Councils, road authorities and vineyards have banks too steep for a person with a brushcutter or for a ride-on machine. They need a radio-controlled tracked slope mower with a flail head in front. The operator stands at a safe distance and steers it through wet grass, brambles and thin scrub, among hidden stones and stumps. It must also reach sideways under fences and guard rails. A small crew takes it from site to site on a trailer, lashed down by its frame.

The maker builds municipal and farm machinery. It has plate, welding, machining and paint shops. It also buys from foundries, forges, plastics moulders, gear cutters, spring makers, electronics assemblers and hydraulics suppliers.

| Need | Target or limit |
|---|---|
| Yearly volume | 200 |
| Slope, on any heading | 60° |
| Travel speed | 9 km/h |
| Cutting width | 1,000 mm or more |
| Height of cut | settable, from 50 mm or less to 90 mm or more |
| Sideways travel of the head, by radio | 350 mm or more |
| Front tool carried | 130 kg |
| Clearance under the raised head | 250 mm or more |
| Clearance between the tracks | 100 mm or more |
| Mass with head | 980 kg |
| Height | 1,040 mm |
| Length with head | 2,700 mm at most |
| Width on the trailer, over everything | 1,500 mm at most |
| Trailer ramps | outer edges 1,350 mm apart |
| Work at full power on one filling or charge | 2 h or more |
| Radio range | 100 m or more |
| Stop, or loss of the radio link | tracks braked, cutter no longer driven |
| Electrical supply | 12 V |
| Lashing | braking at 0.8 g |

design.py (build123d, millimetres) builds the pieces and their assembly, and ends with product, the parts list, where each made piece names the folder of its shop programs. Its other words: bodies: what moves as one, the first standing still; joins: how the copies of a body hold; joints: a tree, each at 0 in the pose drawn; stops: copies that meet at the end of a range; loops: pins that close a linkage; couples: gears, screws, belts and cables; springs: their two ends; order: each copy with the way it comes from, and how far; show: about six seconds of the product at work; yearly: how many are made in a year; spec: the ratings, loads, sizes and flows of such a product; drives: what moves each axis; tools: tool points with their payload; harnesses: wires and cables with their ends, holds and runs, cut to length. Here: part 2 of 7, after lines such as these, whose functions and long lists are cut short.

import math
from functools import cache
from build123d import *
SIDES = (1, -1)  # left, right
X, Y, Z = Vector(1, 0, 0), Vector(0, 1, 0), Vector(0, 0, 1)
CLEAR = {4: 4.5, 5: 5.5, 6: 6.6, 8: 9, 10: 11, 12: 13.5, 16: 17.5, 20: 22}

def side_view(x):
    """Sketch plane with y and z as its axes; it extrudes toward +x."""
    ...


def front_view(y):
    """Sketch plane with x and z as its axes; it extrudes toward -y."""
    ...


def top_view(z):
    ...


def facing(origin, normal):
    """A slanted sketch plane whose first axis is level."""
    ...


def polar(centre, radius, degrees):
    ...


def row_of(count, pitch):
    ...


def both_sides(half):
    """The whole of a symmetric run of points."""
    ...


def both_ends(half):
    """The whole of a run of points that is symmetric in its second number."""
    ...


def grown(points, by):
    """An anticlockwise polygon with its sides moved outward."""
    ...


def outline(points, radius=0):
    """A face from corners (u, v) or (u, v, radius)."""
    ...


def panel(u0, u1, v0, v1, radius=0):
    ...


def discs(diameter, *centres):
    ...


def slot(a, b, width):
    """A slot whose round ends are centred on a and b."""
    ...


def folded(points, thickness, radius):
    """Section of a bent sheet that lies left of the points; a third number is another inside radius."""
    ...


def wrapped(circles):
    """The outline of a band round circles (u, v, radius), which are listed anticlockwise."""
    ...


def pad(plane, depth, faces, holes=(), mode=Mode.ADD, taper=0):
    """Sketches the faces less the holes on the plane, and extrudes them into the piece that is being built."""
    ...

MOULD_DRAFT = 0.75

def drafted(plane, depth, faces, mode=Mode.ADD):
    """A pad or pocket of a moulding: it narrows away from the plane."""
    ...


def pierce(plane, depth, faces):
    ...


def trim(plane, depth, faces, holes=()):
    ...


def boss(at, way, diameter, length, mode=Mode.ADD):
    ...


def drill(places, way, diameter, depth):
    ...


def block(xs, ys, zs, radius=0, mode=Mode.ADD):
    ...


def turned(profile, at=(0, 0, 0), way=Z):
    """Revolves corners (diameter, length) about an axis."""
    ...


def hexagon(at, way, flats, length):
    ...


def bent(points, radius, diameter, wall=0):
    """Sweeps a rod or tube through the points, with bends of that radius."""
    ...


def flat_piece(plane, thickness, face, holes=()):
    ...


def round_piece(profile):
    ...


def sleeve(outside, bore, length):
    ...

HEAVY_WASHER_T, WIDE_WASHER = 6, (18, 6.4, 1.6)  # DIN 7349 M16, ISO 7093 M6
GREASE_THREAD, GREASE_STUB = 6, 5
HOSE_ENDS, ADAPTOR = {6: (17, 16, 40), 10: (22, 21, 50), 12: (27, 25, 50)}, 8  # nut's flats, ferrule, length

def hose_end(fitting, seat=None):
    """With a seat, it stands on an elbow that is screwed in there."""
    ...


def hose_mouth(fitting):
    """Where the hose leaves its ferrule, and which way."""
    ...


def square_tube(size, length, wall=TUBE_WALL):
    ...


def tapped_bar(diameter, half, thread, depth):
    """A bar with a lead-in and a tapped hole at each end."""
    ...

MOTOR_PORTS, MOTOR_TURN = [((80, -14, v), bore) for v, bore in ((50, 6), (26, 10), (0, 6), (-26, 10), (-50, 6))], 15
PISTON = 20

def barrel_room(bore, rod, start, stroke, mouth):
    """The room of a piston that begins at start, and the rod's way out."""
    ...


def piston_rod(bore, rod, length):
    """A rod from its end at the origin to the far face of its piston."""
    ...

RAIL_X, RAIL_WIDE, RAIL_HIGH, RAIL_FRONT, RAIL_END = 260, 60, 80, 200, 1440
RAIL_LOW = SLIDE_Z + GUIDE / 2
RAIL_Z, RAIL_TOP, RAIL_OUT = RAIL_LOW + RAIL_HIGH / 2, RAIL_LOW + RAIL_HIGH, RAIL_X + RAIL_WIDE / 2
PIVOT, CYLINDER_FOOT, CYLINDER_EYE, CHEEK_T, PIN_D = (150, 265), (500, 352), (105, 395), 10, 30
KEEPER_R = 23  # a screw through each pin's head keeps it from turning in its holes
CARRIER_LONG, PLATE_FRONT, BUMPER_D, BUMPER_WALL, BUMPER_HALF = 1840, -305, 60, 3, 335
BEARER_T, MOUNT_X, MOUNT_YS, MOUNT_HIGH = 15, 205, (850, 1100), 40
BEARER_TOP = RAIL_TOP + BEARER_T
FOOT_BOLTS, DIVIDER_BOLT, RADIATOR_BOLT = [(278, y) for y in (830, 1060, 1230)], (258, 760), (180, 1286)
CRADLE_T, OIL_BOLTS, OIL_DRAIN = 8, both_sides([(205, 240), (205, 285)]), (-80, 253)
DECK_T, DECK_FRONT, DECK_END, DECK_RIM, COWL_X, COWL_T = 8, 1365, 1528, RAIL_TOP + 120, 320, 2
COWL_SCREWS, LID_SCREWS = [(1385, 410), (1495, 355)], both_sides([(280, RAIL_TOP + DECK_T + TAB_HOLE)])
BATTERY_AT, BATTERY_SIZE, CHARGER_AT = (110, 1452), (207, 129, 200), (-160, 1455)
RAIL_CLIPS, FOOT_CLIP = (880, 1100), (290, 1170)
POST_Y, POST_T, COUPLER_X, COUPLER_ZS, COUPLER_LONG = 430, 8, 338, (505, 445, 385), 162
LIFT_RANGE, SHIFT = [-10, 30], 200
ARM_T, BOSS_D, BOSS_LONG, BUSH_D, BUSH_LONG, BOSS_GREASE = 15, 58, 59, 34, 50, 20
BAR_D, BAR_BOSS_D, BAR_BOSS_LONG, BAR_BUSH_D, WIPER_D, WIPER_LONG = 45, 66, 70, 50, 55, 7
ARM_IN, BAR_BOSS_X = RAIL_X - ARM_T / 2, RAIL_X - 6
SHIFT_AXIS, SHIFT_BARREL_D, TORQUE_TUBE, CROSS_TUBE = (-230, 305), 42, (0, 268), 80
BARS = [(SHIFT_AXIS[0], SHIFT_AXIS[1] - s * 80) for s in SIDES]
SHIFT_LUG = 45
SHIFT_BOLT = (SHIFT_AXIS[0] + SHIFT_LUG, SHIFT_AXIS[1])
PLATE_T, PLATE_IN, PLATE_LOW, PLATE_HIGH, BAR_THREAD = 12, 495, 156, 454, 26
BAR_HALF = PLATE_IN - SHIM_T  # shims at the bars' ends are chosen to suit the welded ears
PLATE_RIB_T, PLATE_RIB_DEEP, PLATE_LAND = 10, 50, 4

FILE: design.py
HITCH_ZS, HITCH_STEP = (186, 424), 100
HITCH_PINS = both_sides([(HITCH_STEP / 2, HITCH_ZS[1])])
HITCH_BOLTS = [(s * 1.5 * HITCH_STEP, z) for s in SIDES for z in HITCH_ZS]
PIN_GRIP, PIN_HEAD, PIN_THREAD = RAIL_WIDE + 2 * CHEEK_T, (60, 6), 32
LIFT_LONG, LIFT_START, LIFT_STROKE, LIFT_BARREL = math.dist(CYLINDER_FOOT, CYLINDER_EYE), 90, 100, 235
LIFT_ENDS, FOOT_GREASE = [((0, 34, z), Y, 6) for z in (LIFT_START, LIFT_START + 30)], (0, 26, 0)  # cap end, and the pipe to the rod end


def make_lift_arm():
    (y0, z0), (y1, z1), (yb, low), (_, high) = PIVOT, CYLINDER_EYE, *BARS
    face = outline([(yb - 48, low - 49, 46), (y0 + 44, z0 - 44, 42), (y0 + 44, z0 + 20, 42), (y1 + 40, z1 - 50, 40), (y1 + 40, z1 + 40, 39),
                    (y1 - 32, z1 + 40, 39), (y1 - 70, 330, 40), (yb + 110, 330, 60), (yb + 40, high + 48, 44), (yb - 48, high + 48, 46)])
    seats = discs(BOSS_D + 0.3, PIVOT, CYLINDER_EYE) + discs(BAR_BOSS_D + 0.3, *BARS)
    return flat_piece(side_view(-ARM_T / 2), ARM_T, face, seats + [slot(SHIFT_AXIS, (yb - 80, SHIFT_AXIS[1]), SHIFT_BARREL_D + 0.6)] + discs(10, SHIFT_BOLT))


# Wrapped bushes, ISO 3547, come oversize for H7 seats, which are honed in line after welding; pressed in, their bores are H9. Pins and bars are e7 over their plating
BUSH_SEAT, BAR_BUSH_SEAT, WIPER_SEAT = (d + 0.01 for d in (BUSH_D, BAR_BUSH_D, WIPER_D))
BUSH_OVER, BUSH_BORE_OVER, SHAFT_UNDER = 0.05, 0.03, 0.07
PIN_SHANK, BAR_GROUND = PIN_D - SHAFT_UNDER, BAR_D - SHAFT_UNDER - 0.02


def greased_sleeve(half, hole):
    """A boss or bush, with the grease hole toward +x."""
    with BuildPart() as piece:
        turned(both_ends(half))
        drill([(0, 0, BOSS_GREASE)], X, hole, half[0][0])
    return piece.part


def make_arm_boss():
    end = BOSS_LONG / 2
    return greased_sleeve([(BOSS_D, end - 1), (BOSS_D - 2, end), (BUSH_SEAT + 2, end), (BUSH_SEAT, end - 1)], GREASE_THREAD)


def make_arm_bush():
    return greased_sleeve([(BUSH_D + BUSH_OVER, BUSH_LONG / 2), (PIN_D + BUSH_BORE_OVER, BUSH_LONG / 2)], 4)


def make_bar_boss():
    end = BAR_BOSS_LONG / 2
    return greased_sleeve([(BAR_BOSS_D, end - 1), (BAR_BOSS_D - 2, end), (WIPER_SEAT + 1, end), (WIPER_SEAT, end - 0.5), (WIPER_SEAT, end - WIPER_LONG),
                           (BAR_BUSH_SEAT + 1, end - WIPER_LONG), (BAR_BUSH_SEAT, end - WIPER_LONG - 0.5)], GREASE_THREAD)


def make_bar_bush():
    return greased_sleeve([(BAR_BUSH_D + BUSH_OVER, BUSH_LONG / 2), (BAR_D + BUSH_BORE_OVER, BUSH_LONG / 2)], 4)


def make_bar_wiper():
    return round_piece([(BAR_D + 3, 0), (WIPER_D + BUSH_OVER, 0), (WIPER_D + BUSH_OVER, WIPER_LONG), (BAR_D + 4, WIPER_LONG), (BAR_GROUND, WIPER_LONG + 3), (BAR_GROUND, WIPER_LONG)])


def make_torque_tube():
    return square_tube(CROSS_TUBE, 2 * ARM_IN)


PIN_RELIEF = (13, 5)
THREAD_END = [(13, 0), (16, -1.5), (16, PIN_RELIEF[1] - PIN_THREAD), (PIN_RELIEF[0], PIN_RELIEF[1] - PIN_THREAD), (PIN_RELIEF[0], -PIN_THREAD)]  # M16
PIN_PROFILE = [*THREAD_END, (PIN_SHANK - 2, -PIN_THREAD), (PIN_SHANK, -PIN_THREAD - 1),
               (PIN_SHANK, -PIN_THREAD - PIN_GRIP), (PIN_HEAD[0], -PIN_THREAD - PIN_GRIP), (PIN_HEAD[0], -PIN_THREAD - PIN_GRIP - PIN_HEAD[1])]


def make_lift_pin():
    with BuildPart() as pin:
        turned([(0, 0), *PIN_PROFILE, (0, PIN_PROFILE[-1][1])])
        drill([(KEEPER_R, 0, PIN_PROFILE[-1][1])], Z, CLEAR[6], PIN_HEAD[1])
    return pin.part


def make_pin_washer():
    return sleeve(40, 17, HEAVY_WASHER_T)


def make_lift_barrel():
    with BuildPart() as barrel:
        turned([(0, 18), (40, 18), (50, 30), (50, LIFT_BARREL - 20), (54, LIFT_BARREL - 20), (54, LIFT_BARREL), (0, LIFT_BARREL)])
        boss((-BOSS_LONG / 2, 0, 0), X, 52, BOSS_LONG)
        for fitting in LIFT_ENDS:
            boss(fitting[0], -Y, 20, 12)
            hose_end(fitting)
        boss((0, 28, LIFT_ENDS[1][0][2]), Z, 10, 92)
        drill([(-BOSS_LONG / 2, 0, 0)], X, PIN_D + 0.1, BOSS_LONG)
        drill([FOOT_GREASE], -Y, GREASE_THREAD, FOOT_GREASE[1])
        barrel_room(40, 22, LIFT_START, LIFT_STROKE, LIFT_BARREL)
    return barrel.part


def make_lift_rod():
    with BuildPart() as rod:
        piston_rod(40, 22, LIFT_LONG - LIFT_START - 76)
        pad(side_view(-PIN_GRIP / 2), PIN_GRIP, wrapped([(0, 0, 27), (-12, -62, 4), (12, -62, 4)]))
        pierce(side_view(-RAIL_WIDE / 2), RAIL_WIDE, panel(-40, 40, -54, 40))
        drill([(-PIN_GRIP / 2, 0, 0)], X, PIN_D + 0.1, PIN_GRIP)
        drill([(-PIN_GRIP / 2, 0, -KEEPER_R)], X, 6, PIN_GRIP)
    return rod.part


def make_shift_plate():
    """The tool plate; its rows of holes let the head be bolted on 200 to either side."""
    x, holes = PLATE_IN + PLATE_T, [((k - 3.5) * HITCH_STEP, z) for k in range(8) for z in HITCH_ZS]
    return flat_piece(front_view(PLATE_FRONT + PLATE_T), PLATE_T, panel(-x, x, PLATE_LOW, PLATE_HIGH, 3), discs(CLEAR[12], *holes))


def make_shift_rib():
    return flat_piece(top_view(-PLATE_RIB_T / 2), PLATE_RIB_T, panel(-PLATE_IN, PLATE_IN, 0, PLATE_RIB_DEEP))


def make_shift_ear():
    front, back, low, high = PLATE_FRONT + PLATE_T, SHIFT_AXIS[0] + 32, PLATE_LOW + PLATE_LAND, PLATE_HIGH - PLATE_LAND
    face = outline([(front, low), (back, low, 40), (back, high, 40), (front, high)])
    return flat_piece(side_view(-PLATE_T / 2), PLATE_T, face, discs(CLEAR[12], SHIFT_AXIS) + discs(CLEAR[16], *BARS))


def make_shift_bar():
    return tapped_bar(BAR_GROUND, BAR_HALF, 16, BAR_THREAD)


SHIFT_ROOM, SHIFT_PORT_WAY, SHIFT_PIPE_R = SHIFT + PISTON / 2, X.rotate(Axis.Z, 35), 27
SHIFT_ENDS = [(SHIFT_PORT_WAY * 36 + Z * z, SHIFT_PORT_WAY, 6) for z in (SHIFT_ROOM, SHIFT_ROOM - 40)]


def make_shift_barrel():
    """Lies in the slots of both arms, with a lug inside each. The first port opens into the rod end; the second is shut off from the barrel, and a pipe leads from it to the cap end."""
    end, (rod_port, way, _), (pipe_port, *_) = RAIL_X + 12, *SHIFT_ENDS
    cap = way * SHIFT_PIPE_R - Z * SHIFT_ROOM
    with BuildPart() as barrel:
        boss((0, 0, -end), Z, SHIFT_BARREL_D, 2 * end)
        for z in (-ARM_IN, ARM_IN - 10):
            pad(top_view(z), 10, wrapped([(0, 0, 28), (SHIFT_LUG, 0, 14)]), discs(CLEAR[10], (SHIFT_LUG, 0)))
        for top in (rod_port, pipe_port, rod_port - Z * 2 * SHIFT_ROOM):
            boss(top, -way, 18, 20)
        boss(cap, Z, 10, pipe_port.Z + SHIFT_ROOM)
        for fitting in SHIFT_ENDS:
            hose_end(fitting)
        barrel_room(32, 20, -SHIFT_ROOM, 2 * SHIFT, end)
        drill([cap], Z, 6, pipe_port.Z + SHIFT_ROOM)
        drill([cap + way * 4], -way, 7, 19)
        for fitting, deep in zip(SHIFT_ENDS, (24, 13)):
            drill([hose_mouth(fitting)[0]], -way, 7, ADAPTOR + HOSE_ENDS[6][2] + deep)
    return barrel.part


def make_shift_rod():
    with BuildPart() as rod:
        piston_rod(32, 20, PLATE_IN + PISTON / 2)
        drill([(0, 0, 0)], -Z, 12, BAR_THREAD)
    return rod.part


# ---------------------------------------------------------------- roll bar and rear cowl
HEIGHT, HOOP_D, HOOP_WALL, HOOP_BEND, HOOP_X, HOOP_Y, FOOT_T = 1040, 50, 4, 100, 335, 1135, 12  # the narrowed tracks pass the feet by 9
FOOT_TOP = BEARER_TOP + FOOT_T
HOOP = both_sides([(232, 0, HEIGHT - HOOP_D / 2), (HOOP_X, 0, 890), (HOOP_X, 0, FOOT_TOP)])
LEG = [(0, 826, FOOT_TOP), (0, 826, 452), (0, HOOP_Y - 14, 563)]
WING_T, HINGE_BAR_T, HINGE_X, HINGE_AXIS = 5, 6, 190, (1108, 912)
HINGE_SCREWS = both_sides([(HINGE_X - 18, 884), (HINGE_X + 18, 884)])
COWL_FRONT, COWL_END, COWL_TOP, COWL_EAVE, COWL_ROOF, LOCKER_TOP = 1168, 1482, 928, 818, 222, 572
STOP_AT, KEY_SWITCH_AT, HATCH_D = (0, 880), (120, 880), 100


def make_roll_hoop():
    with BuildPart() as hoop:
        bent(HOOP, HOOP_BEND, HOOP_D, HOOP_WALL)
    return hoop.part


def make_hoop_leg():
    with BuildPart() as leg:
        bent(LEG, HOOP_BEND, HOOP_D, HOOP_WALL)
        drill([(0, HOOP_Y, FOOT_TOP)], Z, HOOP_D, 400)
    return leg.part


def make_hoop_foot():
    edge = HOOP_X + HOOP_D / 2 + 1
    face = outline([(256, 790), (edge, 790), (edge, 860), (edge - 16, 885), (edge - 16, 1085), (edge, 1110), (edge, 1345), (310, 1345), (256, 1255)], 10)
    return flat_piece(top_view(-FOOT_T / 2), FOOT_T, face, discs(CLEAR[12], *FOOT_BOLTS) + discs(6, FOOT_CLIP) + discs(12, (HOOP_X + 6, LEG[0][1]), (HOOP_X + 6, HOOP_Y)))


def make_left_wing():
    """Side plate behind the hoop; its top corner leans in with the cowl."""
    front, x, knee, lean = HOOP_Y + HOOP_D / 2, HOOP_X + WING_T / 2, 824, 22
    face = outline([(front, 520), (1272, 520, 10), (1282, FOOT_TOP), (1335, FOOT_TOP), (1335, 515, 8), (1358, 525, 8), (1322, 800), (1322, 950), (front, 950)])
    with BuildPart() as wing:
        pad(front_view(1400), 300, folded([(x, FOOT_TOP), (x, knee), polar((x, knee), 90, 90 + lean)], WING_T, 6))
        trim(side_view(250), 150, face)
        pierce(facing((x, 0, knee), X.rotate(Axis.Y, -lean)).offset(-10), 20, outline([(1330, 10), (1330, 100), (front, 100)]))
    return wing.part


def make_right_wing():
    return make_left_wing().mirror(Plane.YZ)


def make_hinge_bar():
    x = HOOP_X - HOOP_D / 2
    half = [(220, 860, 30), (x - 25, 770, 10), (x, 770), (x, 835), (240, 924, 30)]
    return flat_piece(front_view(HINGE_BAR_T / 2), HINGE_BAR_T, outline(half + [(-p[0], *p[1:]) for p in half[::-1]]), discs(CLEAR[8], *HINGE_SCREWS))


def make_cowl():
    arch = both_sides([(COWL_ROOF, COWL_TOP), (COWL_X, COWL_EAVE), (COWL_X, RAIL_TOP)])[::-1]
    wall = [(COWL_FRONT, FOOT_TOP + 8, 8), (1352, FOOT_TOP + 8, 8), (DECK_FRONT, RAIL_TOP + 12, 8), (DECK_END + COWL_T, RAIL_TOP + 12, 4), (DECK_END + COWL_T, LOCKER_TOP, 5),
            (COWL_END, LOCKER_TOP, 2), (COWL_END, COWL_TOP + 5), (COWL_FRONT, COWL_TOP + 5)]
    with BuildPart() as cowl:
        pad(front_view(DECK_END + 10), 400, folded(arch, COWL_T, 3))
        trim(side_view(-COWL_X), 2 * COWL_X, outline(wall), discs(CLEAR[8], *COWL_SCREWS))
        drill([(0, HATCH_Y, COWL_TOP)], -Z, HATCH_D, COWL_T)
    return cowl.part


def make_lashing_eye():
    """DIN 580 M8, for the cords of a tarpaulin only; the machine itself is lashed by the four ears of its frame."""
    with BuildPart() as eye:
        turned([(0, -13), (8, -13), (8, 0), (20, 0), (16, 6), (0, 6)])
        add(Solid.make_torus(14, 4, side_view(0).shift_origin((0, 0, 19))))
    return eye.part


def make_cowl_plug():
    """Shuts the hatch over the radiator's cap; its bead catches under the sheet."""
    return round_piece([(0, 0), (HATCH_D - 6, 0), (HATCH_D - 6, -6), (HATCH_D - 2, -6), (HATCH_D + 1.6, -COWL_T), (HATCH_D, -COWL_T), (HATCH_D, 0), (HATCH_D + 10, 0), (HATCH_D + 6, 2), (0, 2)])


def air_slots(low, high):
    """Grille and lid together are open for 0.14 m2, more than the fan's ring."""
    return [slot((x - 80, z), (x + 80, z), 9) for x in row_of(3, 185) for z in range(low, high, 13)]


def make_cowl_grille():
    inside = grown(both_sides([(COWL_ROOF, COWL_TOP), (COWL_X, COWL_EAVE), (COWL_X, LOCKER_TOP)])[::-1], -COWL_T)
    return flat_piece(front_view(0), COWL_T, outline(inside, 3), air_slots(598, 830) + discs(22.5, STOP_AT, KEY_SWITCH_AT))


def make_locker_lid():
    half, y = COWL_X - COWL_T - 1, DECK_END + COWL_T
    with BuildPart() as lid:
        pad(side_view(-half), 2 * half, folded([(y, RAIL_TOP + 4), (y, LOCKER_TOP), (COWL_END - 8, LOCKER_TOP)], COWL_T, 3))
        drill([(x, y, z) for x, z in LID_SCREWS], -Y, CLEAR[8], COWL_T)
        pierce(front_view(y), COWL_T, air_slots(385, 550))
    return lid.part


# ---------------------------------------------------------------- engine, pumps, cooling, tanks and electrics
CRANK = Vector(0, 740, 365)  # middle of the pump pad; engine and pumps are drawn about it
ENGINE_FOOT = BEARER_TOP + MOUNT_HIGH - CRANK.Z
SAE_A, SAE_B = (82.55, 106.4), (101.6, 146)  # SAE J744 two-bolt flanges: pilot, bolt spacing
TRAVEL_PUMP_LONG, TOOL_PUMP_LONG, SERVICE_PUMP_LONG, FLANGE_T = 240, 90, 62, 12
TRAVEL_ENDS = [[((s * 66, -28 - 26 * k, -32), Vector(s, 0, -1.2).normalized(), bore) for k, (_, bore) in enumerate(MOTOR_PORTS)] for s in SIDES]  # they slope down under the rails
CHARGE_PORT, SUCTION_PORT, PUMP_SOCKET, FILTER_SEAT = (68, -200, -40), (-60, 30, -93), (0, -60, 95), (0, -120, -65)
DRAIN_END, TOOL_END, SERVICE_END = ((-20, -210, 83), X, 10), ((84, -45, -23), Vector(-0.15, 0.12, 1).normalized(), 12), ((-24, -42, 84), Vector(1, 0, -0.3).normalized(), 10)
INTAKE, EXHAUST = (140, 250, 285), (-140, 250, 285)
FUEL_INLET, FUEL_RETURN, ENGINE_SOCKET, STARTER_STUD, EARTH_STUD = (150, 190, 165), (112, 60, 270), (-40, 30, 196), (-150, 230, 100), (115, 410, 25)
WATER_OUT, WATER_IN = (100, 425, 255), (-115, 425, 60)
STRAP_STUD = (-115, 235, -40)
PIPE_BOLTS, PIPE_FLANGE_T = [(0, s * 40) for s in SIDES], 8


def pipe_flange(plane, thickness, hole):
    pad(plane, thickness, wrapped([(*PIPE_BOLTS[0], 12), (0, 0, 32), (*PIPE_BOLTS[1], 12), (0, 0, 32)]), discs(hole, *PIPE_BOLTS))


def make_engine():
    """Three-cylinder diesel with an SAE 5 housing, coupling and SAE B pump plate."""
    with BuildPart() as engine:
        turned([(0, 12), (SAE_B[0], 12), (SAE_B[0], 0), (340, 0), (356, 8), (356, 40), (300, 62), (0, 62)], way=Y)
        pad(front_view(450), 390, outline(both_sides([(115, -85), (115, 110), (95, 195), (100, 285)]), 8))
        block((-100, 100), (85, 320), (-200, -85), 25)  # sump
        block((-68, 68), (85, 430), (285, 350), 25)  # rocker cover
        boss((0, 380, 350), Z, 44, 18)
        pad(front_view(472), 22, wrapped([(0, 0, 85), (110, 120, 62), (0, 190, 60)]))  # timing case
        pad(front_view(494), 22, wrapped([(0, 0, 60), (0, 200, 52), (-150, 200, 32)]))  # belt and pulleys
        boss((-150, 385, 200), Y, 112, 90)  # alternator
        boss((-150, 40, 100), Y, 76, 190)  # starter
        block((90, 178), (190, 450), (85, 180), 10)  # injection pump
        boss((110, 230, 20), X, 78, 85)  # oil filter
        for x, y, z in (INTAKE, EXHAUST):
            block((x - 45, x + 40) if x > 0 else (x - 40, x + 45), (130, 335), (215, 260), 15)
            boss((x, y, 260), Z, 50, z - 260)
            pipe_flange(Plane((x, y, z - 16)), 16, 8)
            boss((x, y, z), Z, 41.5, 6)
        block((ENGINE_SOCKET[0] - 20, ENGINE_SOCKET[0] + 20), (16, 44), (160, ENGINE_SOCKET[2]))
        boss(STARTER_STUD, Y, 8, 14)
        boss(EARTH_STUD, X, 8, 14)
        boss(STRAP_STUD, -X, 8, 14)
        boss(FUEL_RETURN, Y, 28, 40)
        for y in MOUNT_YS:
            holes = discs(CLEAR[10], *both_sides([(MOUNT_X, y - CRANK.Y)]))
            pad(top_view(ENGINE_FOOT), 10, panel(-MOUNT_X - 28, MOUNT_X + 28, y - CRANK.Y - 30, y - CRANK.Y + 30, 15), holes)
            pad(front_view(y - CRANK.Y + 30), 8, outline(both_sides([(MOUNT_X, ENGINE_FOOT + 10), (110, 50)])))
        drill(both_sides([(SAE_B[1] / 2, 0, 0)]), Y, 12, 24)
    return engine.part


def make_engine_mount():
    """Its steel cap meets the base after 3 mm sideways, and hooks under it in a roll-over."""
    return round_piece([(0, -11), (10, -11), (10, 0), (60, 0), (60, 4), (50, 6), (50, 10), (64, 10), (64, MOUNT_HIGH, 6), (10, MOUNT_HIGH), (10, MOUNT_HIGH - 18), (0, MOUNT_HIGH - 18)])


def pipe_socket():
    """The flanged pipe that is bolted to a manifold."""
    boss((0, 0, 0), Z, 50, 70)
    pipe_flange(Plane.XY, PIPE_FLANGE_T, CLEAR[8])
    drill([(0, 0, 0)], Z, 42, 26)


CLEANER_ELBOW, DUCT_D = [(0, 85, 125), (0, 110, 125), (45, 155, 125)], 45


def make_air_cleaner():
    """Its lid faces forward; behind the pre-filter an elbow takes the duct from the bulkhead's cold side."""
    with BuildPart() as cleaner:
        pipe_socket()
        turned([(0, -205), (110, -205), (132, -193), (132, -155), (124, -155), (124, 35), (96, 45), (96, 80), (70, 92), (0, 92)], (0, 0, 125), Y)
        bent(CLEANER_ELBOW, 30, DUCT_D)
    return cleaner.part


def make_silencer():
    with BuildPart() as silencer:
        pipe_socket()
        turned([(0, -125), (100, -125), (116, -115), (116, 115), (100, 125), (0, 125)], (0, 0, 115), Y)
        bent([(0, -120, 115), (0, -180, 115), (-145, -180, -110), (-215, -180, -115)], 45, 44, 5)  # out through the arch: 40 beyond the hood, and 120 under its edge
    return silencer.part


def two_bolt_flange(flange, hole, plane):
    pilot, spacing = flange
    pad(plane, FLANGE_T, wrapped([(spacing / 2, 0, 14), (0, 0, pilot / 2 + 7), (-spacing / 2, 0, 14), (0, 0, pilot / 2 + 7)]), discs(hole, *both_sides([(spacing / 2, 0)])))
    boss(plane.origin, -plane.z_dir, pilot - 0.05, 6)


def through_drive(long):
    """The SAE A pad on the back of a pump."""
    pad(front_view(16 - long), 16, panel(-64, 64, -48, 48, 30))
    drill([(0, -long, 0)], Y, SAE_A[0], 8)
    drill(both_sides([(SAE_A[1] / 2, -long, 0)]), Y, 10, 16)


def side_port(port, flats):
    hexagon(port, -X if port[0] > 0 else X, flats, 16)


def make_travel_pump():
    with BuildPart() as pump:
        two_bolt_flange(SAE_B, CLEAR[12], front_view(0))
        pad(front_view(-FLANGE_T), TRAVEL_PUMP_LONG - FLANGE_T, panel(-54, 54, FILTER_SEAT[2], 65, 14))
        for y in (PUMP_SOCKET[1], -165):
            block((-32, 32), (y - 28, y + 28), (60, PUMP_SOCKET[2]), 5)
            boss((-72, y, 78), X, 32, 144)  # proportional solenoids
        for s in SIDES:
            boss((s * 20, -112, 60), Z, 32, 60)  # brake release and range valves
        for s, fittings in zip(SIDES, TRAVEL_ENDS):
            for fitting in fittings:
                hose_end(fitting, (s * 50, *fitting[0][1:]))
        side_port(CHARGE_PORT, 22)
        hose_end(DRAIN_END, (*DRAIN_END[0][:2], 60))
        through_drive(TRAVEL_PUMP_LONG)
        boss(FILTER_SEAT, -Z, 20, 14)
    return pump.part


def make_oil_filter():
    return round_piece([(0, 18), (20, 18), (20, 0), (76, 0), (76, 95), (60, 105), (0, 105)])


def make_tool_pump():
    with BuildPart() as pump:
        two_bolt_flange(SAE_A, CLEAR[10], front_view(0))
        pad(front_view(-FLANGE_T), TOOL_PUMP_LONG - FLANGE_T, panel(-38, 38, -54, 54, 12))
        bent([(-30, -40, -36), (-115, -40, -36), (-115, *SUCTION_PORT[1:]), SUCTION_PORT], 30, 42)  # two suction elbows
        hose_end(TOOL_END, (36, *TOOL_END[0][1:]))
        pad(front_view(16 - TOOL_PUMP_LONG), 16, panel(-43, 43, -64, 64, 30))
        drill([(0, -TOOL_PUMP_LONG, 0)], Y, SAE_A[0], 8)
        drill([(0, -TOOL_PUMP_LONG, s * SAE_A[1] / 2) for s in SIDES], Y, 10, 16)
    return pump.part


def make_service_pump():
    with BuildPart() as pump:
        two_bolt_flange(SAE_A, CLEAR[10], Plane((0, 0, 0), x_dir=Z, z_dir=-Y))
        pad(front_view(-FLANGE_T), SERVICE_PUMP_LONG - FLANGE_T, panel(-38, 38, -41, 41, 6))
        hose_end(SERVICE_END, (*SERVICE_END[0][:2], 38))
    return pump.part


CLAMP_AT, CLAMP_WIDE, CLAMP_LONG, CLAMP_HIGH, CLAMP_PAD_T, CLAMP_BOLTS = (RAIL_X, 672), 26, 144, 13, 8, [(0, s * 63) for s in SIDES]
CLAMP_SEATS = list(zip(row_of(5, -22), (13, 17, 13, 17, 13)))  # y, and the hose's diameter
CLAMP_WALL, CLAMP_GRIP, CLAMP_BOSS = 3, 0.2, 13


def make_clamp_pad():
    return flat_piece(top_view(0), CLAMP_PAD_T, panel(-CLAMP_WIDE / 2, CLAMP_WIDE / 2, -CLAMP_LONG / 2, CLAMP_LONG / 2, 3), discs(6, *CLAMP_BOLTS))


def make_hose_clamp():
    """One of two like halves, which hold a track motor's hoses under the rail. Its back is cored out between the seats."""
    half, end, back = CLAMP_WIDE / 2, CLAMP_BOLTS[0][1] - 7, Plane((0, 0, CLAMP_HIGH), X, -Z)
    ribs = sorted([-end - 1, end + 1, *(y for y, _ in CLAMP_SEATS)])
    with BuildPart() as clamp:
        drafted(top_view(0), CLAMP_HIGH, panel(-half, half, -end - 2.5, end + 2.5, 3))
        drafted(top_view(0), CLAMP_HIGH, discs(CLAMP_BOSS, *CLAMP_BOLTS))
        drafted(back, CLAMP_HIGH - CLAMP_WALL, [panel(CLAMP_WALL - half, half - CLAMP_WALL, a + 1, b - 1, 1) for a, b in zip(ribs, ribs[1:])], Mode.SUBTRACT)
        for y, d in CLAMP_SEATS:
            pad(side_view(1 - half), CLAMP_WIDE - 2, discs(d + 2 * CLAMP_WALL - 1, (y, 0)), [panel(y - d, y + d, -d, 0)])
            drill([(-half, y, 0)], X, d - CLAMP_GRIP, CLAMP_WIDE)
        drafted(back, CLAMP_HIGH, discs(CLEAR[6] + 0.2, *CLAMP_BOLTS), Mode.SUBTRACT)
    return clamp.part


DIVIDER_Y, DIVIDER_T, SHELF_TOP, SHELF_FRONT, SHELF_HALF = 722, 6, 640, 300, 284
# The shelf's two ears are held down on studs of the oil tank; their slots take up the tank's lean
TANK_STUDS, TANK_STUD_LONG, SHELF_EAR, SHELF_SLOT, STUD_WASHER = both_sides([(165, 284)]), 25, 22, 4, (21, 8.4, 4)  # washer DIN 7349 M8
VALVE_X, VALVE_HALF, VALVE_FRONT, VALVE_LOW, VALVE_TOP = 150, 40, 572, 365, 570
VALVE_BOLTS, VALVE_SOCKET = [(0, 420), (0, 485)], (0, 690, VALVE_TOP + 20)
COOLER_FEED, COOLER_CLIP, DIVIDER_CLIP = (-170, 522), (-VALVE_HALF, 700, 501), (233, 470)
FEED_PORTS = [[(s * (VALVE_HALF + 24), POST_Y + POST_T / 2 + COUPLER_LONG, z) for z in zs] for s, zs in zip(SIDES, ((535, 415), (475, 415)))]  # unions for the steel pipes to the couplers
# Hose ends on the valves, each with the seat of its elbow
PRESSURE_INLETS = [(((26, VALVE_FRONT, 385), -Y, 10), None), (((10, VALVE_FRONT - 22, 556), Vector(1, -0.45, -0.1).normalized(), 12), (10, VALVE_FRONT, 556))]

LIFT_OUTLETS = [*((((x, VALVE_FRONT - 13, 405), Vector(-0.1, 0, 1).normalized(), 6), (x, VALVE_FRONT, 405)) for x in (-9, -32)),
                *((((-VALVE_HALF - 12, 586, z), Vector(-1, -0.3, 0.6).normalized(), 6), (-VALVE_HALF, 586, z)) for z in (488, 516))]
WIDEN_OUTLETS = [*((((x, 585, VALVE_LOW), -Z, 6), None) for x in (-10, 20)), *((((x, 640, VALVE_LOW - 14), Vector(0.1, 1, -1).normalized(), 6), (x, 640, VALVE_LOW)) for x in (0, 30))]


def valve_block(coil_rows, feeds, fittings):
    """A manifold with its solenoids and their common socket."""
    with BuildPart() as valve:
        block((-VALVE_HALF, VALVE_HALF), (VALVE_FRONT, DIVIDER_Y), (VALVE_LOW, VALVE_TOP), 3)
        block((-18, 18), (VALVE_SOCKET[1] - 40, VALVE_SOCKET[1]), (VALVE_TOP, VALVE_TOP + 34), 3)
        for way, z in coil_rows:
            for y in (648, 692):
                boss((way * VALVE_HALF, y, z), X * way, 36, 52)
                boss((way * VALVE_HALF, y, z), X * way, 18, 62)
        for union in feeds:
            hexagon(union, -X * union[0], 22, 24)
        for fitting in fittings:
            hose_end(*fitting)
        drill([(x, DIVIDER_Y, z) for x, z in VALVE_BOLTS], -Y, 10, 20)
    return valve.part


def make_service_valve():
    return valve_block([(1, 402 + 46 * k) for k in range(4)], FEED_PORTS[0], [PRESSURE_INLETS[0], *LIFT_OUTLETS, *WIDEN_OUTLETS])


def make_tool_valve():
    with BuildPart() as valve:
        add(valve_block([(1, 505)], FEED_PORTS[1], PRESSURE_INLETS[1:]))
        drill([COOLER_CLIP], X, 6, CLIP_THREAD)
    return valve.part


TANK_T, TANK_BEND, TANK_FLANGE, NIPPLE_D, NIPPLE_BORE, NIPPLE_LONG, NECK_D, NECK_LONG = 3, 4, 28, 30, 18, 16, 48, 34
OIL_TANK, OIL_AT = (380, 120, SHELF_TOP - DIVIDER_T - RAIL_LOW), Vector(0, 274, RAIL_LOW)  # 17 L
FUEL_TANK, FUEL_AT = (446, 300, 168), Vector(0, 452, SHELF_TOP)  # 21 L
OIL_NIPPLES = [(-165, 45), (135, CRANK.Z + DRAIN_END[0][2] - RAIL_LOW), (165, 60)]  # flail motor's case drain, pump's case drain, charge suction
SIGHT_AT, BAFFLE_X, BAFFLE_HIGH = (-120, TANK_T - OIL_TANK[1] / 2, 310), 35, 230
RISER_LONG, RISER_WALL = 85, 3  # under the oil's filler neck: the breather stays above the hot oil on any slope
# Both returns pass the filter, and its pipe lets them out under the oil on any slope, on the baffle's other side from the suction
RETURN_AT, RETURN_D, RETURN_WALL, RETURN_BEND = (-152, OIL_TANK[1] / 2, 330), 30, 2, 60
RETURN_PIPE = [(0, 0, 0), (0, -85, 0), (80, -85, -240)]
RETURN_PORTS = [(-22, 0, 104), (50, 0, 54)]  # from the cooler, from the service valve
# The charge pump draws through a pipe that leads over the strainer toward the tank's middle, where oil stands on any slope
CHARGE_D, CHARGE_WALL, CHARGE_BEND, CHARGE_IN, CHARGE_LEG, CHARGE_RISE = 22, 2, 45, 85, 100, 20
CHARGE_PIPE = [(0, 0, 0), (0, -CHARGE_IN, 0), tuple(Vector(-CHARGE_LEG, -CHARGE_IN, 0).rotate(Axis.Y, CHARGE_RISE))]
FUEL_NIPPLES, UNION_LONG = [(150, 130), (0, 130)], 10  # return, feed
STRAINER_AT, STRAINER_D, STRAINER_THREAD = (105, OIL_TANK[1] / 2, CRANK.Z + SUCTION_PORT[2] - RAIL_LOW), 48, 14
OIL_FILLER, FUEL_FILLER, FUEL_DRAIN = (0, -22), (100, 90), (190, -85)
SEPARATOR_AT, SEPARATOR_BOLTS, SEPARATOR_T, SEPARATOR_OUT = Vector(215, DIVIDER_Y + DIVIDER_T, 538), both_sides([(14, 0, 0)]), 8, 50
SEPARATOR_INLET, SEPARATOR_OUTLET = (-12, SEPARATOR_OUT + 8, 0), (0, SEPARATOR_OUT + 42, -27)
FUEL_BOLTS = both_sides([(239, -110), (239, 120)])
BOARD_AT, BOARD, BOARD_T, BOARD_Z = Vector(0, 655, SHELF_TOP), (240, 90), 1.6, 21
STATUS_LED = (40, -39)
SERVICE_COILS = dict.fromkeys(("RAISE", "LOWER", "FLOAT", "LOAD", "SHIFT_L", "SHIFT_R", "WIDEN", "NARROW"), 1.4)  # amps at 12 V
ENGINE_COILS, TOOL_COILS = {"RUN": 0.5, "START": 0.2, "GLOW": 0.2, "THROTTLE": 1}, {"FLAIL_ON": 1.4, "FLAIL_BACK": 1.4}
PUMP_COILS = {"LEFT_ON": 0.9, "LEFT_BACK": 0.9, "BRAKE": 1.1, "FAST": 1.1, "RIGHT_ON": 0.9, "RIGHT_BACK": 0.9}
AMPS = {"FAN": 0.02, "FAN_BACK": 0.02, "LAMPS": 1, "BEACON": 0.5, **SERVICE_COILS, **ENGINE_COILS, **PUMP_COILS, **TOOL_COILS}  # what each low-side output switches
SOCKETS = {  # sealed 23-way AMPSEAL headers along the board's rear edge: x, nets from pin 1 on; spare ways are plugged
    "J1": (74, ["+BAT_D", "+BAT_W", "+AUX", None, "FAN", "FAN_BACK", "LAMPS", "BEACON", "GND", "+AUX", "+AUX", "+AUX", None, None, "LAMPS",
                "+BAT_D", "GND", "+AUX", "+AUX", None, None, "STOP", "GND"]),
    "J2": (0, [*SERVICE_COILS, "+WORK", None, "OIL_HOT", "OIL_LOW", "COOLANT", "SPEED", "+WORK", *[None] * 4, *list(ENGINE_COILS)[::-1]]),
    "J3": (-74, [*PUMP_COILS, *TOOL_COILS, "+DRIVE", "FILTER", "+DRIVE", "+DRIVE", "GND", "CAN_H", "CAN_L", "STOP_A", "STOP_B", "STOP", "STOP", "+AUX"]),
}
PIN_PITCH, SOCKET_DEEP, SOCKET_PEGS, SOCKET_FLANGE, SOCKET_Z = 4, 13.5, both_sides([(20.5, -9)]), 3, 14  # pin 1 lies so far inside the board's edge, and the nose's middle so high
NOSE_HALF, NOSE_LONG, PLUG_OUT, CATCH_AT, CATCH_HIGH, SOCKET_SCREWS = (21.7, 12), 19, 16, 10, 0.8, [(s * 26.5, t * 9) for s in SIDES for t in SIDES]
BOX_IN, BOX_Z, BOX_WALL, BOX_RIM = (BOARD[0] / 2 + 1.8, 19), 35, 3, 12  # the mouth: half its width and height, and its middle
BOX_SCREWS, BOX_FOOT, FACE_THREAD = both_sides([(148, 33)]), 22, 12
FACE_Y, FACE_T, FACE_SCREWS = BOARD[1] / 2 + SOCKET_FLANGE, 2, [(x, s * (BOX_IN[1] + 7.4)) for x in row_of(4, 74) for s in SIDES]
SEAL_AT, SEAL_CORD, SEAL_GROOVE, SEAL_DEEP = 2.8, 2, 2.7, 1.5
PIPE_HOLE, PIPE_TOP = 8, BOX_Z + BOX_IN[1] + BOX_WALL - (FACE_Y - STATUS_LED[1] - 6) * math.tan(math.radians(MOULD_DRAFT))  # the light pipe's seat
RECEIVER_AT, RECEIVER_SCREWS = Vector(-210, 655, SHELF_TOP), both_sides([(54, 0)])


def tank_tub(size, section, nipples, bolts, bolt_d):
    """The folded walls that take in the floor and the back; the floor runs out as the tank's feet."""
    wide, deep, high = size
    foot = wide / 2 + TANK_FLANGE
    pad(side_view(-foot), 2 * foot, folded(section, TANK_T, TANK_BEND))
    trim(front_view(deep), 2 * deep, outline(both_sides([(foot, -5), (foot, 16, 4), (wide / 2 + 3, 50, 10), (wide / 2 + 3, high + 5)])))
    drill([(x, deep / 2, z) for x, z in nipples], -Y, NIPPLE_BORE, TANK_T)
    drill([(x, y, 0) for x, y in bolts], Z, CLEAR[bolt_d], TANK_T)


def make_oil_tank_tub():
    _, deep, high = OIL_TANK
    with BuildPart() as tub:
        tank_tub(OIL_TANK, [(-deep / 2, 0), (deep / 2, 0), (deep / 2, high), (-deep / 2, high)], OIL_NIPPLES, [(x, y - OIL_AT.Y) for x, y in OIL_BOLTS], 8)
        drill([STRAINER_AT], -Y, STRAINER_D - 2, TANK_T)
        drill([RETURN_AT], -Y, RETURN_D - 2 * RETURN_WALL, TANK_T)
        drill([(OIL_DRAIN[0], OIL_DRAIN[1] - OIL_AT.Y, 0)], Z, NIPPLE_BORE, TANK_T)
        drill([(*OIL_FILLER, high)], -Z, NECK_D - 6, TANK_T)
    return tub.part


def make_oil_tank_front():
    """Front and ends of the tank; they stand in the tub."""
    wide, deep, high = OIL_TANK
    back = deep / 2 - TANK_T
    with BuildPart() as front:
        pad(top_view(TANK_T), high - 2 * TANK_T, folded(both_sides([(wide / 2, -back), (wide / 2, back)]), TANK_T, TANK_BEND))
        trim(side_view(-wide), 2 * wide, panel(-deep, back, TANK_T, high - TANK_T, TANK_BEND))
        drill([SIGHT_AT], Y, NIPPLE_BORE, TANK_T)
    return front.part


def make_tank_baffle():
    """Its cut corners let the tank drain."""
    half = (OIL_TANK[1] - 3 * TANK_T) / 2 - 0.5
    return flat_piece(side_view(0), TANK_T, outline(both_sides([(half - 12, 0), (half, 12), (half, BAFFLE_HIGH)])))


def make_return_pipe():
    with BuildPart() as pipe:
        bent(RETURN_PIPE, RETURN_BEND, RETURN_D, RETURN_WALL)
    return pipe.part


def make_charge_pipe():
    with BuildPart() as pipe:
        bent(CHARGE_PIPE, CHARGE_BEND, CHARGE_D, CHARGE_WALL)
    return pipe.part


def make_return_filter():
    """Head with a swivel stud, and the can that hangs from it; y points down."""
    cooler, service = RETURN_PORTS
    with BuildPart() as head:
        boss((0, 0, 0), -Z, STRAINER_D, STRAINER_THREAD - 1)
        hexagon((0, 0, 0), Z, 55, 16)
        block((-38, 38), (-25, 25), (16, 92), 8)
        turned([(0, 25), (96, 25), (96, 170, 14), (0, 170)], Z * service[2], Y)
        hexagon(cooler, -Z, 30, 12)
        hexagon(service, -X, 27, 12)
    return head.part


def make_fuel_tank_tub():
    _, deep, high = FUEL_TANK
    with BuildPart() as tub:
        tank_tub(FUEL_TANK, both_sides([(deep / 2, 0), (deep / 2, high)]), FUEL_NIPPLES, FUEL_BOLTS, 6)
        drill([FUEL_DRAIN], Z, NIPPLE_BORE, TANK_T)
    return tub.part


def make_fuel_tank_top():
    """Top and ends of the tank; they stand in the tub."""
    wide, deep, high = FUEL_TANK
    inside = deep / 2 - TANK_T
    with BuildPart() as top:
        pad(front_view(inside), 2 * inside, folded(both_sides([(wide / 2, high), (wide / 2, TANK_T)])[::-1], TANK_T, TANK_BEND))
        trim(side_view(-wide), 2 * wide, panel(-inside, inside, TANK_T, 2 * high, TANK_BEND))
        drill([(*FUEL_FILLER, high)], -Z, NECK_D - 6, TANK_T)
        drill([(0, 0, high)], -Z, NIPPLE_BORE, TANK_T)
    return top.part


def make_tank_nipple():
    return sleeve(NIPPLE_D, 20, NIPPLE_LONG)


def make_tank_stud():
    """ISO 13918."""
    return round_piece([(0, 0), (8, 0), (8, TANK_STUD_LONG - 1), (6, TANK_STUD_LONG), (0, TANK_STUD_LONG)])


def make_stud_washer():
    return sleeve(*STUD_WASHER)


def make_hose_union():
    with BuildPart() as union:
        hexagon((0, 0, 0), Z, 27, UNION_LONG)
        boss((0, 0, 0), -Z, 20, 14)
    return union.part


UNION_END = ((0, 0, UNION_LONG - 4), Z, 10)


def make_drain_union():
    with BuildPart() as union:
        add(make_hose_union())
        hose_end(UNION_END)
    return union.part


def make_fuel_filter():
    """Head with its bracket, the spin-on element, and the water bowl with its tap; y points away from the wall."""
    with BuildPart() as separator:
        pad(front_view(SEPARATOR_T), SEPARATOR_T, panel(-25, 25, -38, 11, 5), discs(CLEAR[8], *(p[:2] for p in SEPARATOR_BOLTS)))
        block((-20, 20), (0, SEPARATOR_OUT), (-36, -16))
        turned([(0, -16), (60, -16), (60, -38), (66, -38), (66, -105), (54, -108), (54, -138, 12), (14, -138), (14, -152), (0, -152)], Y * SEPARATOR_OUT)
        boss(SEPARATOR_INLET, -Z, 11, 18)
        boss(SEPARATOR_OUTLET, -Y, 11, 18)
    return separator.part


def make_fuel_pick_up():
    """A union with a limp tube and a weighted sieve, which follows the fuel on a slope."""
    with BuildPart() as pick_up:
        add(make_hose_union())
        turned([(0, 0), (8, 0), (8, -260), (16, -262), (16, -290), (0, -294)])
    return pick_up.part


VENT_TAIL = (26, 0, 18)


def make_vent_valve():
    """The tank's only vent. Its float shuts when fuel reaches it, and its ball when the machine rolls over."""
    with BuildPart() as valve:
        add(make_hose_union())
        turned([(0, -44), (17, -44), (17, 26, 3), (0, 26)])
        boss(VENT_TAIL, -X, 11, VENT_TAIL[0])
    return valve.part


def make_sight_glass():
    with BuildPart() as glass:
        add(make_hose_union())
        drill([Z * UNION_LONG], -Z, 16, 2)
    return glass.part


def make_strainer_boss():
    return sleeve(STRAINER_D + 14, STRAINER_D, STRAINER_THREAD)


def make_strainer():
    with BuildPart() as strainer:
        hexagon((0, 0, 0), Z, 55, UNION_LONG)
        turned([(0, 0), (STRAINER_D, 0), (STRAINER_D, 1 - STRAINER_THREAD), (STRAINER_D - 4, 1 - STRAINER_THREAD), (STRAINER_D - 4, -115), (0, -115)])
    return strainer.part


def make_filler_riser():
    return sleeve(NECK_D, NECK_D - 2 * RISER_WALL, RISER_LONG)


def make_filler_neck():
    return sleeve(NECK_D, NECK_D - 6, NECK_LONG)


def make_filler_cap():
    return round_piece([(0, 0), (NECK_D, 0), (NECK_D, -14), (62, -14), (62, 8), (54, 14), (0, 14)])


def make_fuel_cap():
    """Seals on the neck. It lets air in, and out only over 0.15 bar, four times the fuel's head on any slope."""
    with BuildPart() as cap:
        add(make_filler_cap())
        block((-26, 26), (-5, 5), (14, 22), 4)
    return cap.part


def make_divider():
    """Wall ahead of the engine bay, folded forward into the shelf for fuel tank and electrics."""
    back, low = DIVIDER_Y + DIVIDER_T, SHELF_TOP - DIVIDER_T
    opening = both_sides([(95, 480, 20), (95, 385, 20), (236, 385, 20), (236, RAIL_TOP)])
    with BuildPart() as divider:
        pad(side_view(-SHELF_HALF), 2 * SHELF_HALF, folded([(SHELF_FRONT, low), (DIVIDER_Y, low), (DIVIDER_Y, BEARER_TOP), (DIVIDER_BOLT[1] + 20, BEARER_TOP)], DIVIDER_T, 8))
        pierce(front_view(back + 80), 90, [outline(opening), *(panel(s * 80, s * 262, 556, 618, 14) for s in SIDES), slot(COOLER_FEED, (COOLER_FEED[0] - 36, COOLER_FEED[1]), 38)])
        for x, y in TANK_STUDS:
            ear = outline([(x - SHELF_EAR, y - SHELF_EAR, 12), (x + SHELF_EAR, y - SHELF_EAR, 12), (x + SHELF_EAR, SHELF_FRONT), (x - SHELF_EAR, SHELF_FRONT)])
            pad(top_view(low), DIVIDER_T, ear, [slot((x, y - SHELF_SLOT), (x, y + SHELF_SLOT), CLEAR[10])])
        drill([FUEL_AT + FUEL_DRAIN], -Z, 42, DIVIDER_T)
        drill([SEPARATOR_AT + p for p in SEPARATOR_BOLTS], -Y, 8, DIVIDER_T)
        drill([(DIVIDER_CLIP[0], back, DIVIDER_CLIP[1])], -Y, 6, DIVIDER_T)
        drill([(s * VALVE_X + x, back, z) for s in SIDES for x, z in VALVE_BOLTS], -Y, CLEAR[10], DIVIDER_T)
        drill(both_sides([(*DIVIDER_BOLT, BEARER_TOP)]), Z, CLEAR[10], DIVIDER_T)
        for at, holes, d in ((FUEL_AT, FUEL_BOLTS, 6), (BOARD_AT, BOX_SCREWS, 6), (RECEIVER_AT, RECEIVER_SCREWS, 6), (Z * SHELF_TOP, both_sides([BUFFER_AT]), 6)):
            drill([at + Vector(p) for p in holes], -Z, d, DIVIDER_T)
    return divider.part


def make_divider_web():
    """Stands on the divider's foot and stiffens its wall."""
    y, z, toe = DIVIDER_Y + DIVIDER_T, BEARER_TOP + DIVIDER_T, DIVIDER_BOLT[1] + 20
    return flat_piece(side_view(-DIVIDER_T / 2), DIVIDER_T, outline([(y, z + 10), (y + 10, z), (toe, z), (toe, z + 60, 40), (y + 20, SHELF_TOP - 16, 6), (y, SHELF_TOP - 16)]))


RADIATOR_Y, RADIATOR_DEEP, RADIATOR_HALF, RADIATOR_TOP, FAN_Z, FAN_D = 1305, 72, 250, 862, 630, 385
FAN_BOLTS, FAN_SOCKET, PLENUM = [(s * 160, t * 160) for s in SIDES for t in SIDES], (202, -80, 36), 20
WATER_PORTS, COOLER_PORTS = [(222, RADIATOR_Y - 20, 620), (-230, RADIATOR_Y - 20, 425)], [(-232, RADIATOR_Y - 20, z) for z in (530, 585)]
RADIATOR_MID, RADIATOR_BACK, HATCH_Y = RADIATOR_Y + RADIATOR_DEEP / 2, RADIATOR_Y + RADIATOR_DEEP, RADIATOR_Y + 14
# Three cables pass the bulkhead, each with a clip on a stand-off of the radiator's side frame: side, height, clip
STAND_OFF, PASSAGES = 12, [(1, 540, 12), (1, 470, 9), (-1, 480, 17)]
CLIP_WIDE, CLIP_WALL, CLIP_TAB, CLIP_TAB_T, CLIP_THREAD = 15, 2.5, 10, 2, 10
STAND_OFFS = [(s * (RADIATOR_HALF + STAND_OFF), RADIATOR_MID, z + d / 2 + CLIP_TAB) for s, z, d in PASSAGES]
GROMMETS, GROMMET_HOLE = [(s * (RADIATOR_HALF + STAND_OFF + CLIP_WALL + d / 2), z) for s, z, d in PASSAGES], 28
BULKHEAD_T, BULKHEAD_GAP, BULKHEAD_SCREWS, BULKHEAD_CLIP = 2, 7, both_sides([(234, 375), (234, 600), (234, 840)]), (234, 760)
DUCT_AT, DUCT_SPIGOT, CABLE_SLOT = (277, 760), 40, 14
HOSE_POST_AT, HOSE_POST_T, HOSE_POST_HOLES = (-250, 945), 6, (449, 494)


def make_radiator():
    """Water radiator and oil cooler in one frame."""
    with BuildPart() as radiator:
        block((-RADIATOR_HALF, RADIATOR_HALF), (RADIATOR_Y, RADIATOR_Y + RADIATOR_DEEP), (BEARER_TOP + 12, RADIATOR_TOP), 6)
        pierce(front_view(RADIATOR_Y + RADIATOR_DEEP), RADIATOR_DEEP, [panel(x - 4, x + 4, 390, 825) for x in range(-209, 210, 11)])  # air ways between the tubes
        for x, z in FAN_BOLTS:
            boss((x, RADIATOR_Y, FAN_Z + z), Y, 24, 20)
        boss((0, HATCH_Y + 10, RADIATOR_TOP), Z, 46, 24)
        for x, y in both_sides([RADIATOR_BOLT]):
            pad(top_view(BEARER_TOP), 14, panel(x - 22, x + 22, y - 16, y + 62, 6), discs(CLEAR[10], (x, y)))
        for port in WATER_PORTS + COOLER_PORTS:
            boss(port, Y, 26, 22)
        drill([(x, RADIATOR_Y, FAN_Z + z) for x, z in FAN_BOLTS], Y, 8, 16)
        for seat in STAND_OFFS:
            boss(seat, -X * seat[0], 16, STAND_OFF)
            drill([seat], -X * seat[0], 6, CLIP_THREAD)
        drill([(x, RADIATOR_BACK, z) for x, z in [*BULKHEAD_SCREWS, BULKHEAD_CLIP]], -Y, 6, CLIP_THREAD)
    return radiator.part


def cowl_lining(inside):
    """The cowl's section above the deck's upstands, so far inside the sheet."""
    return [(x, max(z, DECK_RIM + 1)) for x, z in grown(both_sides([(COWL_ROOF, COWL_TOP), (COWL_X, COWL_EAVE), (COWL_X, 0)])[::-1], -COWL_T - inside)]


def make_bulkhead():
    """Shuts the cowl all round the radiator, down to the deck, so that the core and the engine draw outside air only."""
    x, low = COWL_X - COWL_T - DECK_T - 1, RAIL_TOP + DECK_T + 1
    face = outline(both_sides([(x - 10, low), (x, low + 10), (x, DECK_RIM)]) + cowl_lining(BULKHEAD_GAP))
    holes = [panel(-218, 218, 386, 829, 6), *discs(CLEAR[6], *BULKHEAD_SCREWS, BULKHEAD_CLIP), *discs(GROMMET_HOLE, *GROMMETS), *discs(DUCT_D, DUCT_AT)]
    holes += [slot(p, (2 * p[0], p[1]), CABLE_SLOT) for p in GROMMETS]  # the cables go in from the side, with their plugs on
    return flat_piece(front_view(RADIATOR_BACK + BULKHEAD_T), BULKHEAD_T, face, holes)


def make_bulkhead_seal():
    """Grips the bulkhead's edge; its bead is drawn as the cowl squeezes it."""
    with BuildPart() as seal:
        pad(front_view(RADIATOR_BACK + BULKHEAD_T + 3), BULKHEAD_T + 6, outline([(*p, 3) for p in cowl_lining(0)] + cowl_lining(BULKHEAD_GAP + 5)[::-1]))
        pierce(front_view(RADIATOR_BACK + BULKHEAD_T), BULKHEAD_T, outline(cowl_lining(BULKHEAD_GAP)))
    return seal.part


def make_duct_spigot():
    """A cross in its mouth keeps leaves out."""
    with BuildPart() as spigot:
        turned([(0, -5), (DUCT_D - 1, -5), (DUCT_D + 1, -BULKHEAD_T), (DUCT_D, -BULKHEAD_T), (DUCT_D, 0), (DUCT_D + 8, 0), (DUCT_D + 8, 2), (DUCT_D, 2), (DUCT_D, DUCT_SPIGOT), (0, DUCT_SPIGOT)])
        pad(top_view(-5), DUCT_SPIGOT + 5, discs(DUCT_D - 4, (0, 0)), [panel(-30, 30, -1, 1), panel(-1, 1, -30, 30)], Mode.SUBTRACT)
    return spigot.part


def make_grommet():
    half = BULKHEAD_T / 2
    with BuildPart() as grommet:
        turned(both_ends([(GROMMET_HOLE, half), (GROMMET_HOLE + 5, half), (GROMMET_HOLE + 3, half + 2.5), (GROMMET_HOLE - 6, half + 2.5)]))
        block((-0.5, 0.5), (0, GROMMET_HOLE), (-5, 5), mode=Mode.SUBTRACT)
    return grommet.part


def make_clip(d):
    """Rubber-lined steel clip, DIN 3016, about its screw; the line runs along x."""
    middle = (-d / 2 - CLIP_TAB, d / 2 + CLIP_WALL)
    with BuildPart() as clip:
        pad(side_view(-CLIP_WIDE / 2), CLIP_WIDE, [*discs(d + 2 * CLIP_WALL, middle), panel(middle[0], CLIP_WIDE / 2, 0, CLIP_TAB_T)], discs(d, middle))
        drill([(0, 0, 0)], Z, CLEAR[6], CLIP_TAB_T)
    return clip.part


def make_hose_post():
    """Stands on the right bearer, and holds both cooler hoses away from the exhaust."""
    x, y = HOSE_POST_AT
    face = outline([(y - 25, BEARER_TOP), (y + 25, BEARER_TOP), *((y + s * 13, HOSE_POST_HOLES[1] + 32, 6) for s in SIDES)])
    return flat_piece(side_view(x), HOSE_POST_T, face, discs(6, *((y, z) for z in HOSE_POST_HOLES)))


def make_fan_shroud():
    """Plenum, ring, struts and motor; z points away from the radiator. The fan draws cold air in at the tail, over the battery and through the whole core, and out at the hood's arches."""
    with BuildPart() as shroud:
        block((-203, 203), (-245, 203), (0, PLENUM), 12)
        block((-200, 200), (-242, 200), (0, PLENUM - 3), 9, Mode.SUBTRACT)
        pad(top_view(PLENUM), 52 - PLENUM, discs(FAN_D + 12, (0, 0)))
        pad(top_view(0), PLENUM, discs(22, *FAN_BOLTS))
        pierce(top_view(0), PLENUM, discs(CLEAR[8], *FAN_BOLTS))
        block((FAN_SOCKET[0] - 16, FAN_SOCKET[0] + 13), (FAN_SOCKET[1], FAN_SOCKET[1] + 34), (FAN_SOCKET[2] - 13, FAN_SOCKET[2] + 13), 2)
        drill([(0, 0, 0)], Z, FAN_D + 6, 52)
        pad(top_view(46), 6, [Rot(0, 0, 30 * k) * panel(-FAN_D / 2 - 4, FAN_D / 2 + 4, -4, 4) for k in range(6)])
        for d in range(140, FAN_D, 24):  # finger guard
            pad(top_view(48), 4, discs(d + 4, (0, 0)), discs(d, (0, 0)))
        turned([(0, 10), (12, 10), (12, 38), (120, 38), (120, 62), (0, 62)])
    return shroud.part


def make_fan_wheel():
    blade = Plane((0, 0, 22), x_dir=X, z_dir=Z.rotate(Axis.X, 20)) * outline([(40, -20), (FAN_D / 2 - 5, -40, 12), (FAN_D / 2 - 5, 40, 12), (40, 20)])
    with BuildPart() as wheel:
        turned([(0, 6), (120, 6), (120, 37.5), (12.1, 37.5), (12.1, 10), (0, 10)])
        add([Rot(0, 0, 360 * k / 7) * Solid.extrude(blade, Z * 3) for k in range(7)])
    return wheel.part


TRAY_T, LEDGE, POLE_STUD = 2, (10, 14), 18
BATTERY_POLES = [(s * 80, -35, BATTERY_SIZE[2] + 6) for s in SIDES]


def make_battery():
    wide, deep, high = BATTERY_SIZE
    with BuildPart() as battery:
        block((-wide / 2, wide / 2), (-deep / 2, deep / 2), (0, high), 8)
        fillet(battery.edges().filter_by(Plane.XY), 5)
        block((-wide / 2 - LEDGE[0], wide / 2 + LEDGE[0]), (-45, 45), (0, LEDGE[1]))
        for pole in BATTERY_POLES:
            boss(pole, -Z, 20, 8)
            boss(pole, Z, 8, POLE_STUD)
    return battery.part


LUG_EYE_T = 2
FUSE_STUDS, FUSE_BLOCK_T = [((20 + 23 * k, 30), d) for k, d in enumerate((8, 5, 5, 5, 5))], 6  # starter, key, drive, work, fan


def make_fuse_block():
    """Sits on the plus pole, with a skirt over the battery's edge."""
    edge = -BATTERY_SIZE[1] / 2 - BATTERY_POLES[0][1]
    with BuildPart() as fuses:
        pad(top_view(0), FUSE_BLOCK_T, panel(-15, 124, edge - 3, 44, 2), discs(CLEAR[8], (0, 0)))
        block((-10, 90), (edge - 3, edge), (-20, 0))
        block((14, 124), (-15, 12), (0, 22), 5)
        for stud, d in FUSE_STUDS:
            boss((*stud, FUSE_BLOCK_T), Z, d, 14)
    return fuses.part


EARTH_FLANGE = 3


def make_earth_stud():
    return round_piece([(0, 0), (20, 0), (20, EARTH_FLANGE), (8, EARTH_FLANGE), (8, POLE_STUD), (0, POLE_STUD)])


MOUNT_TOP = 7
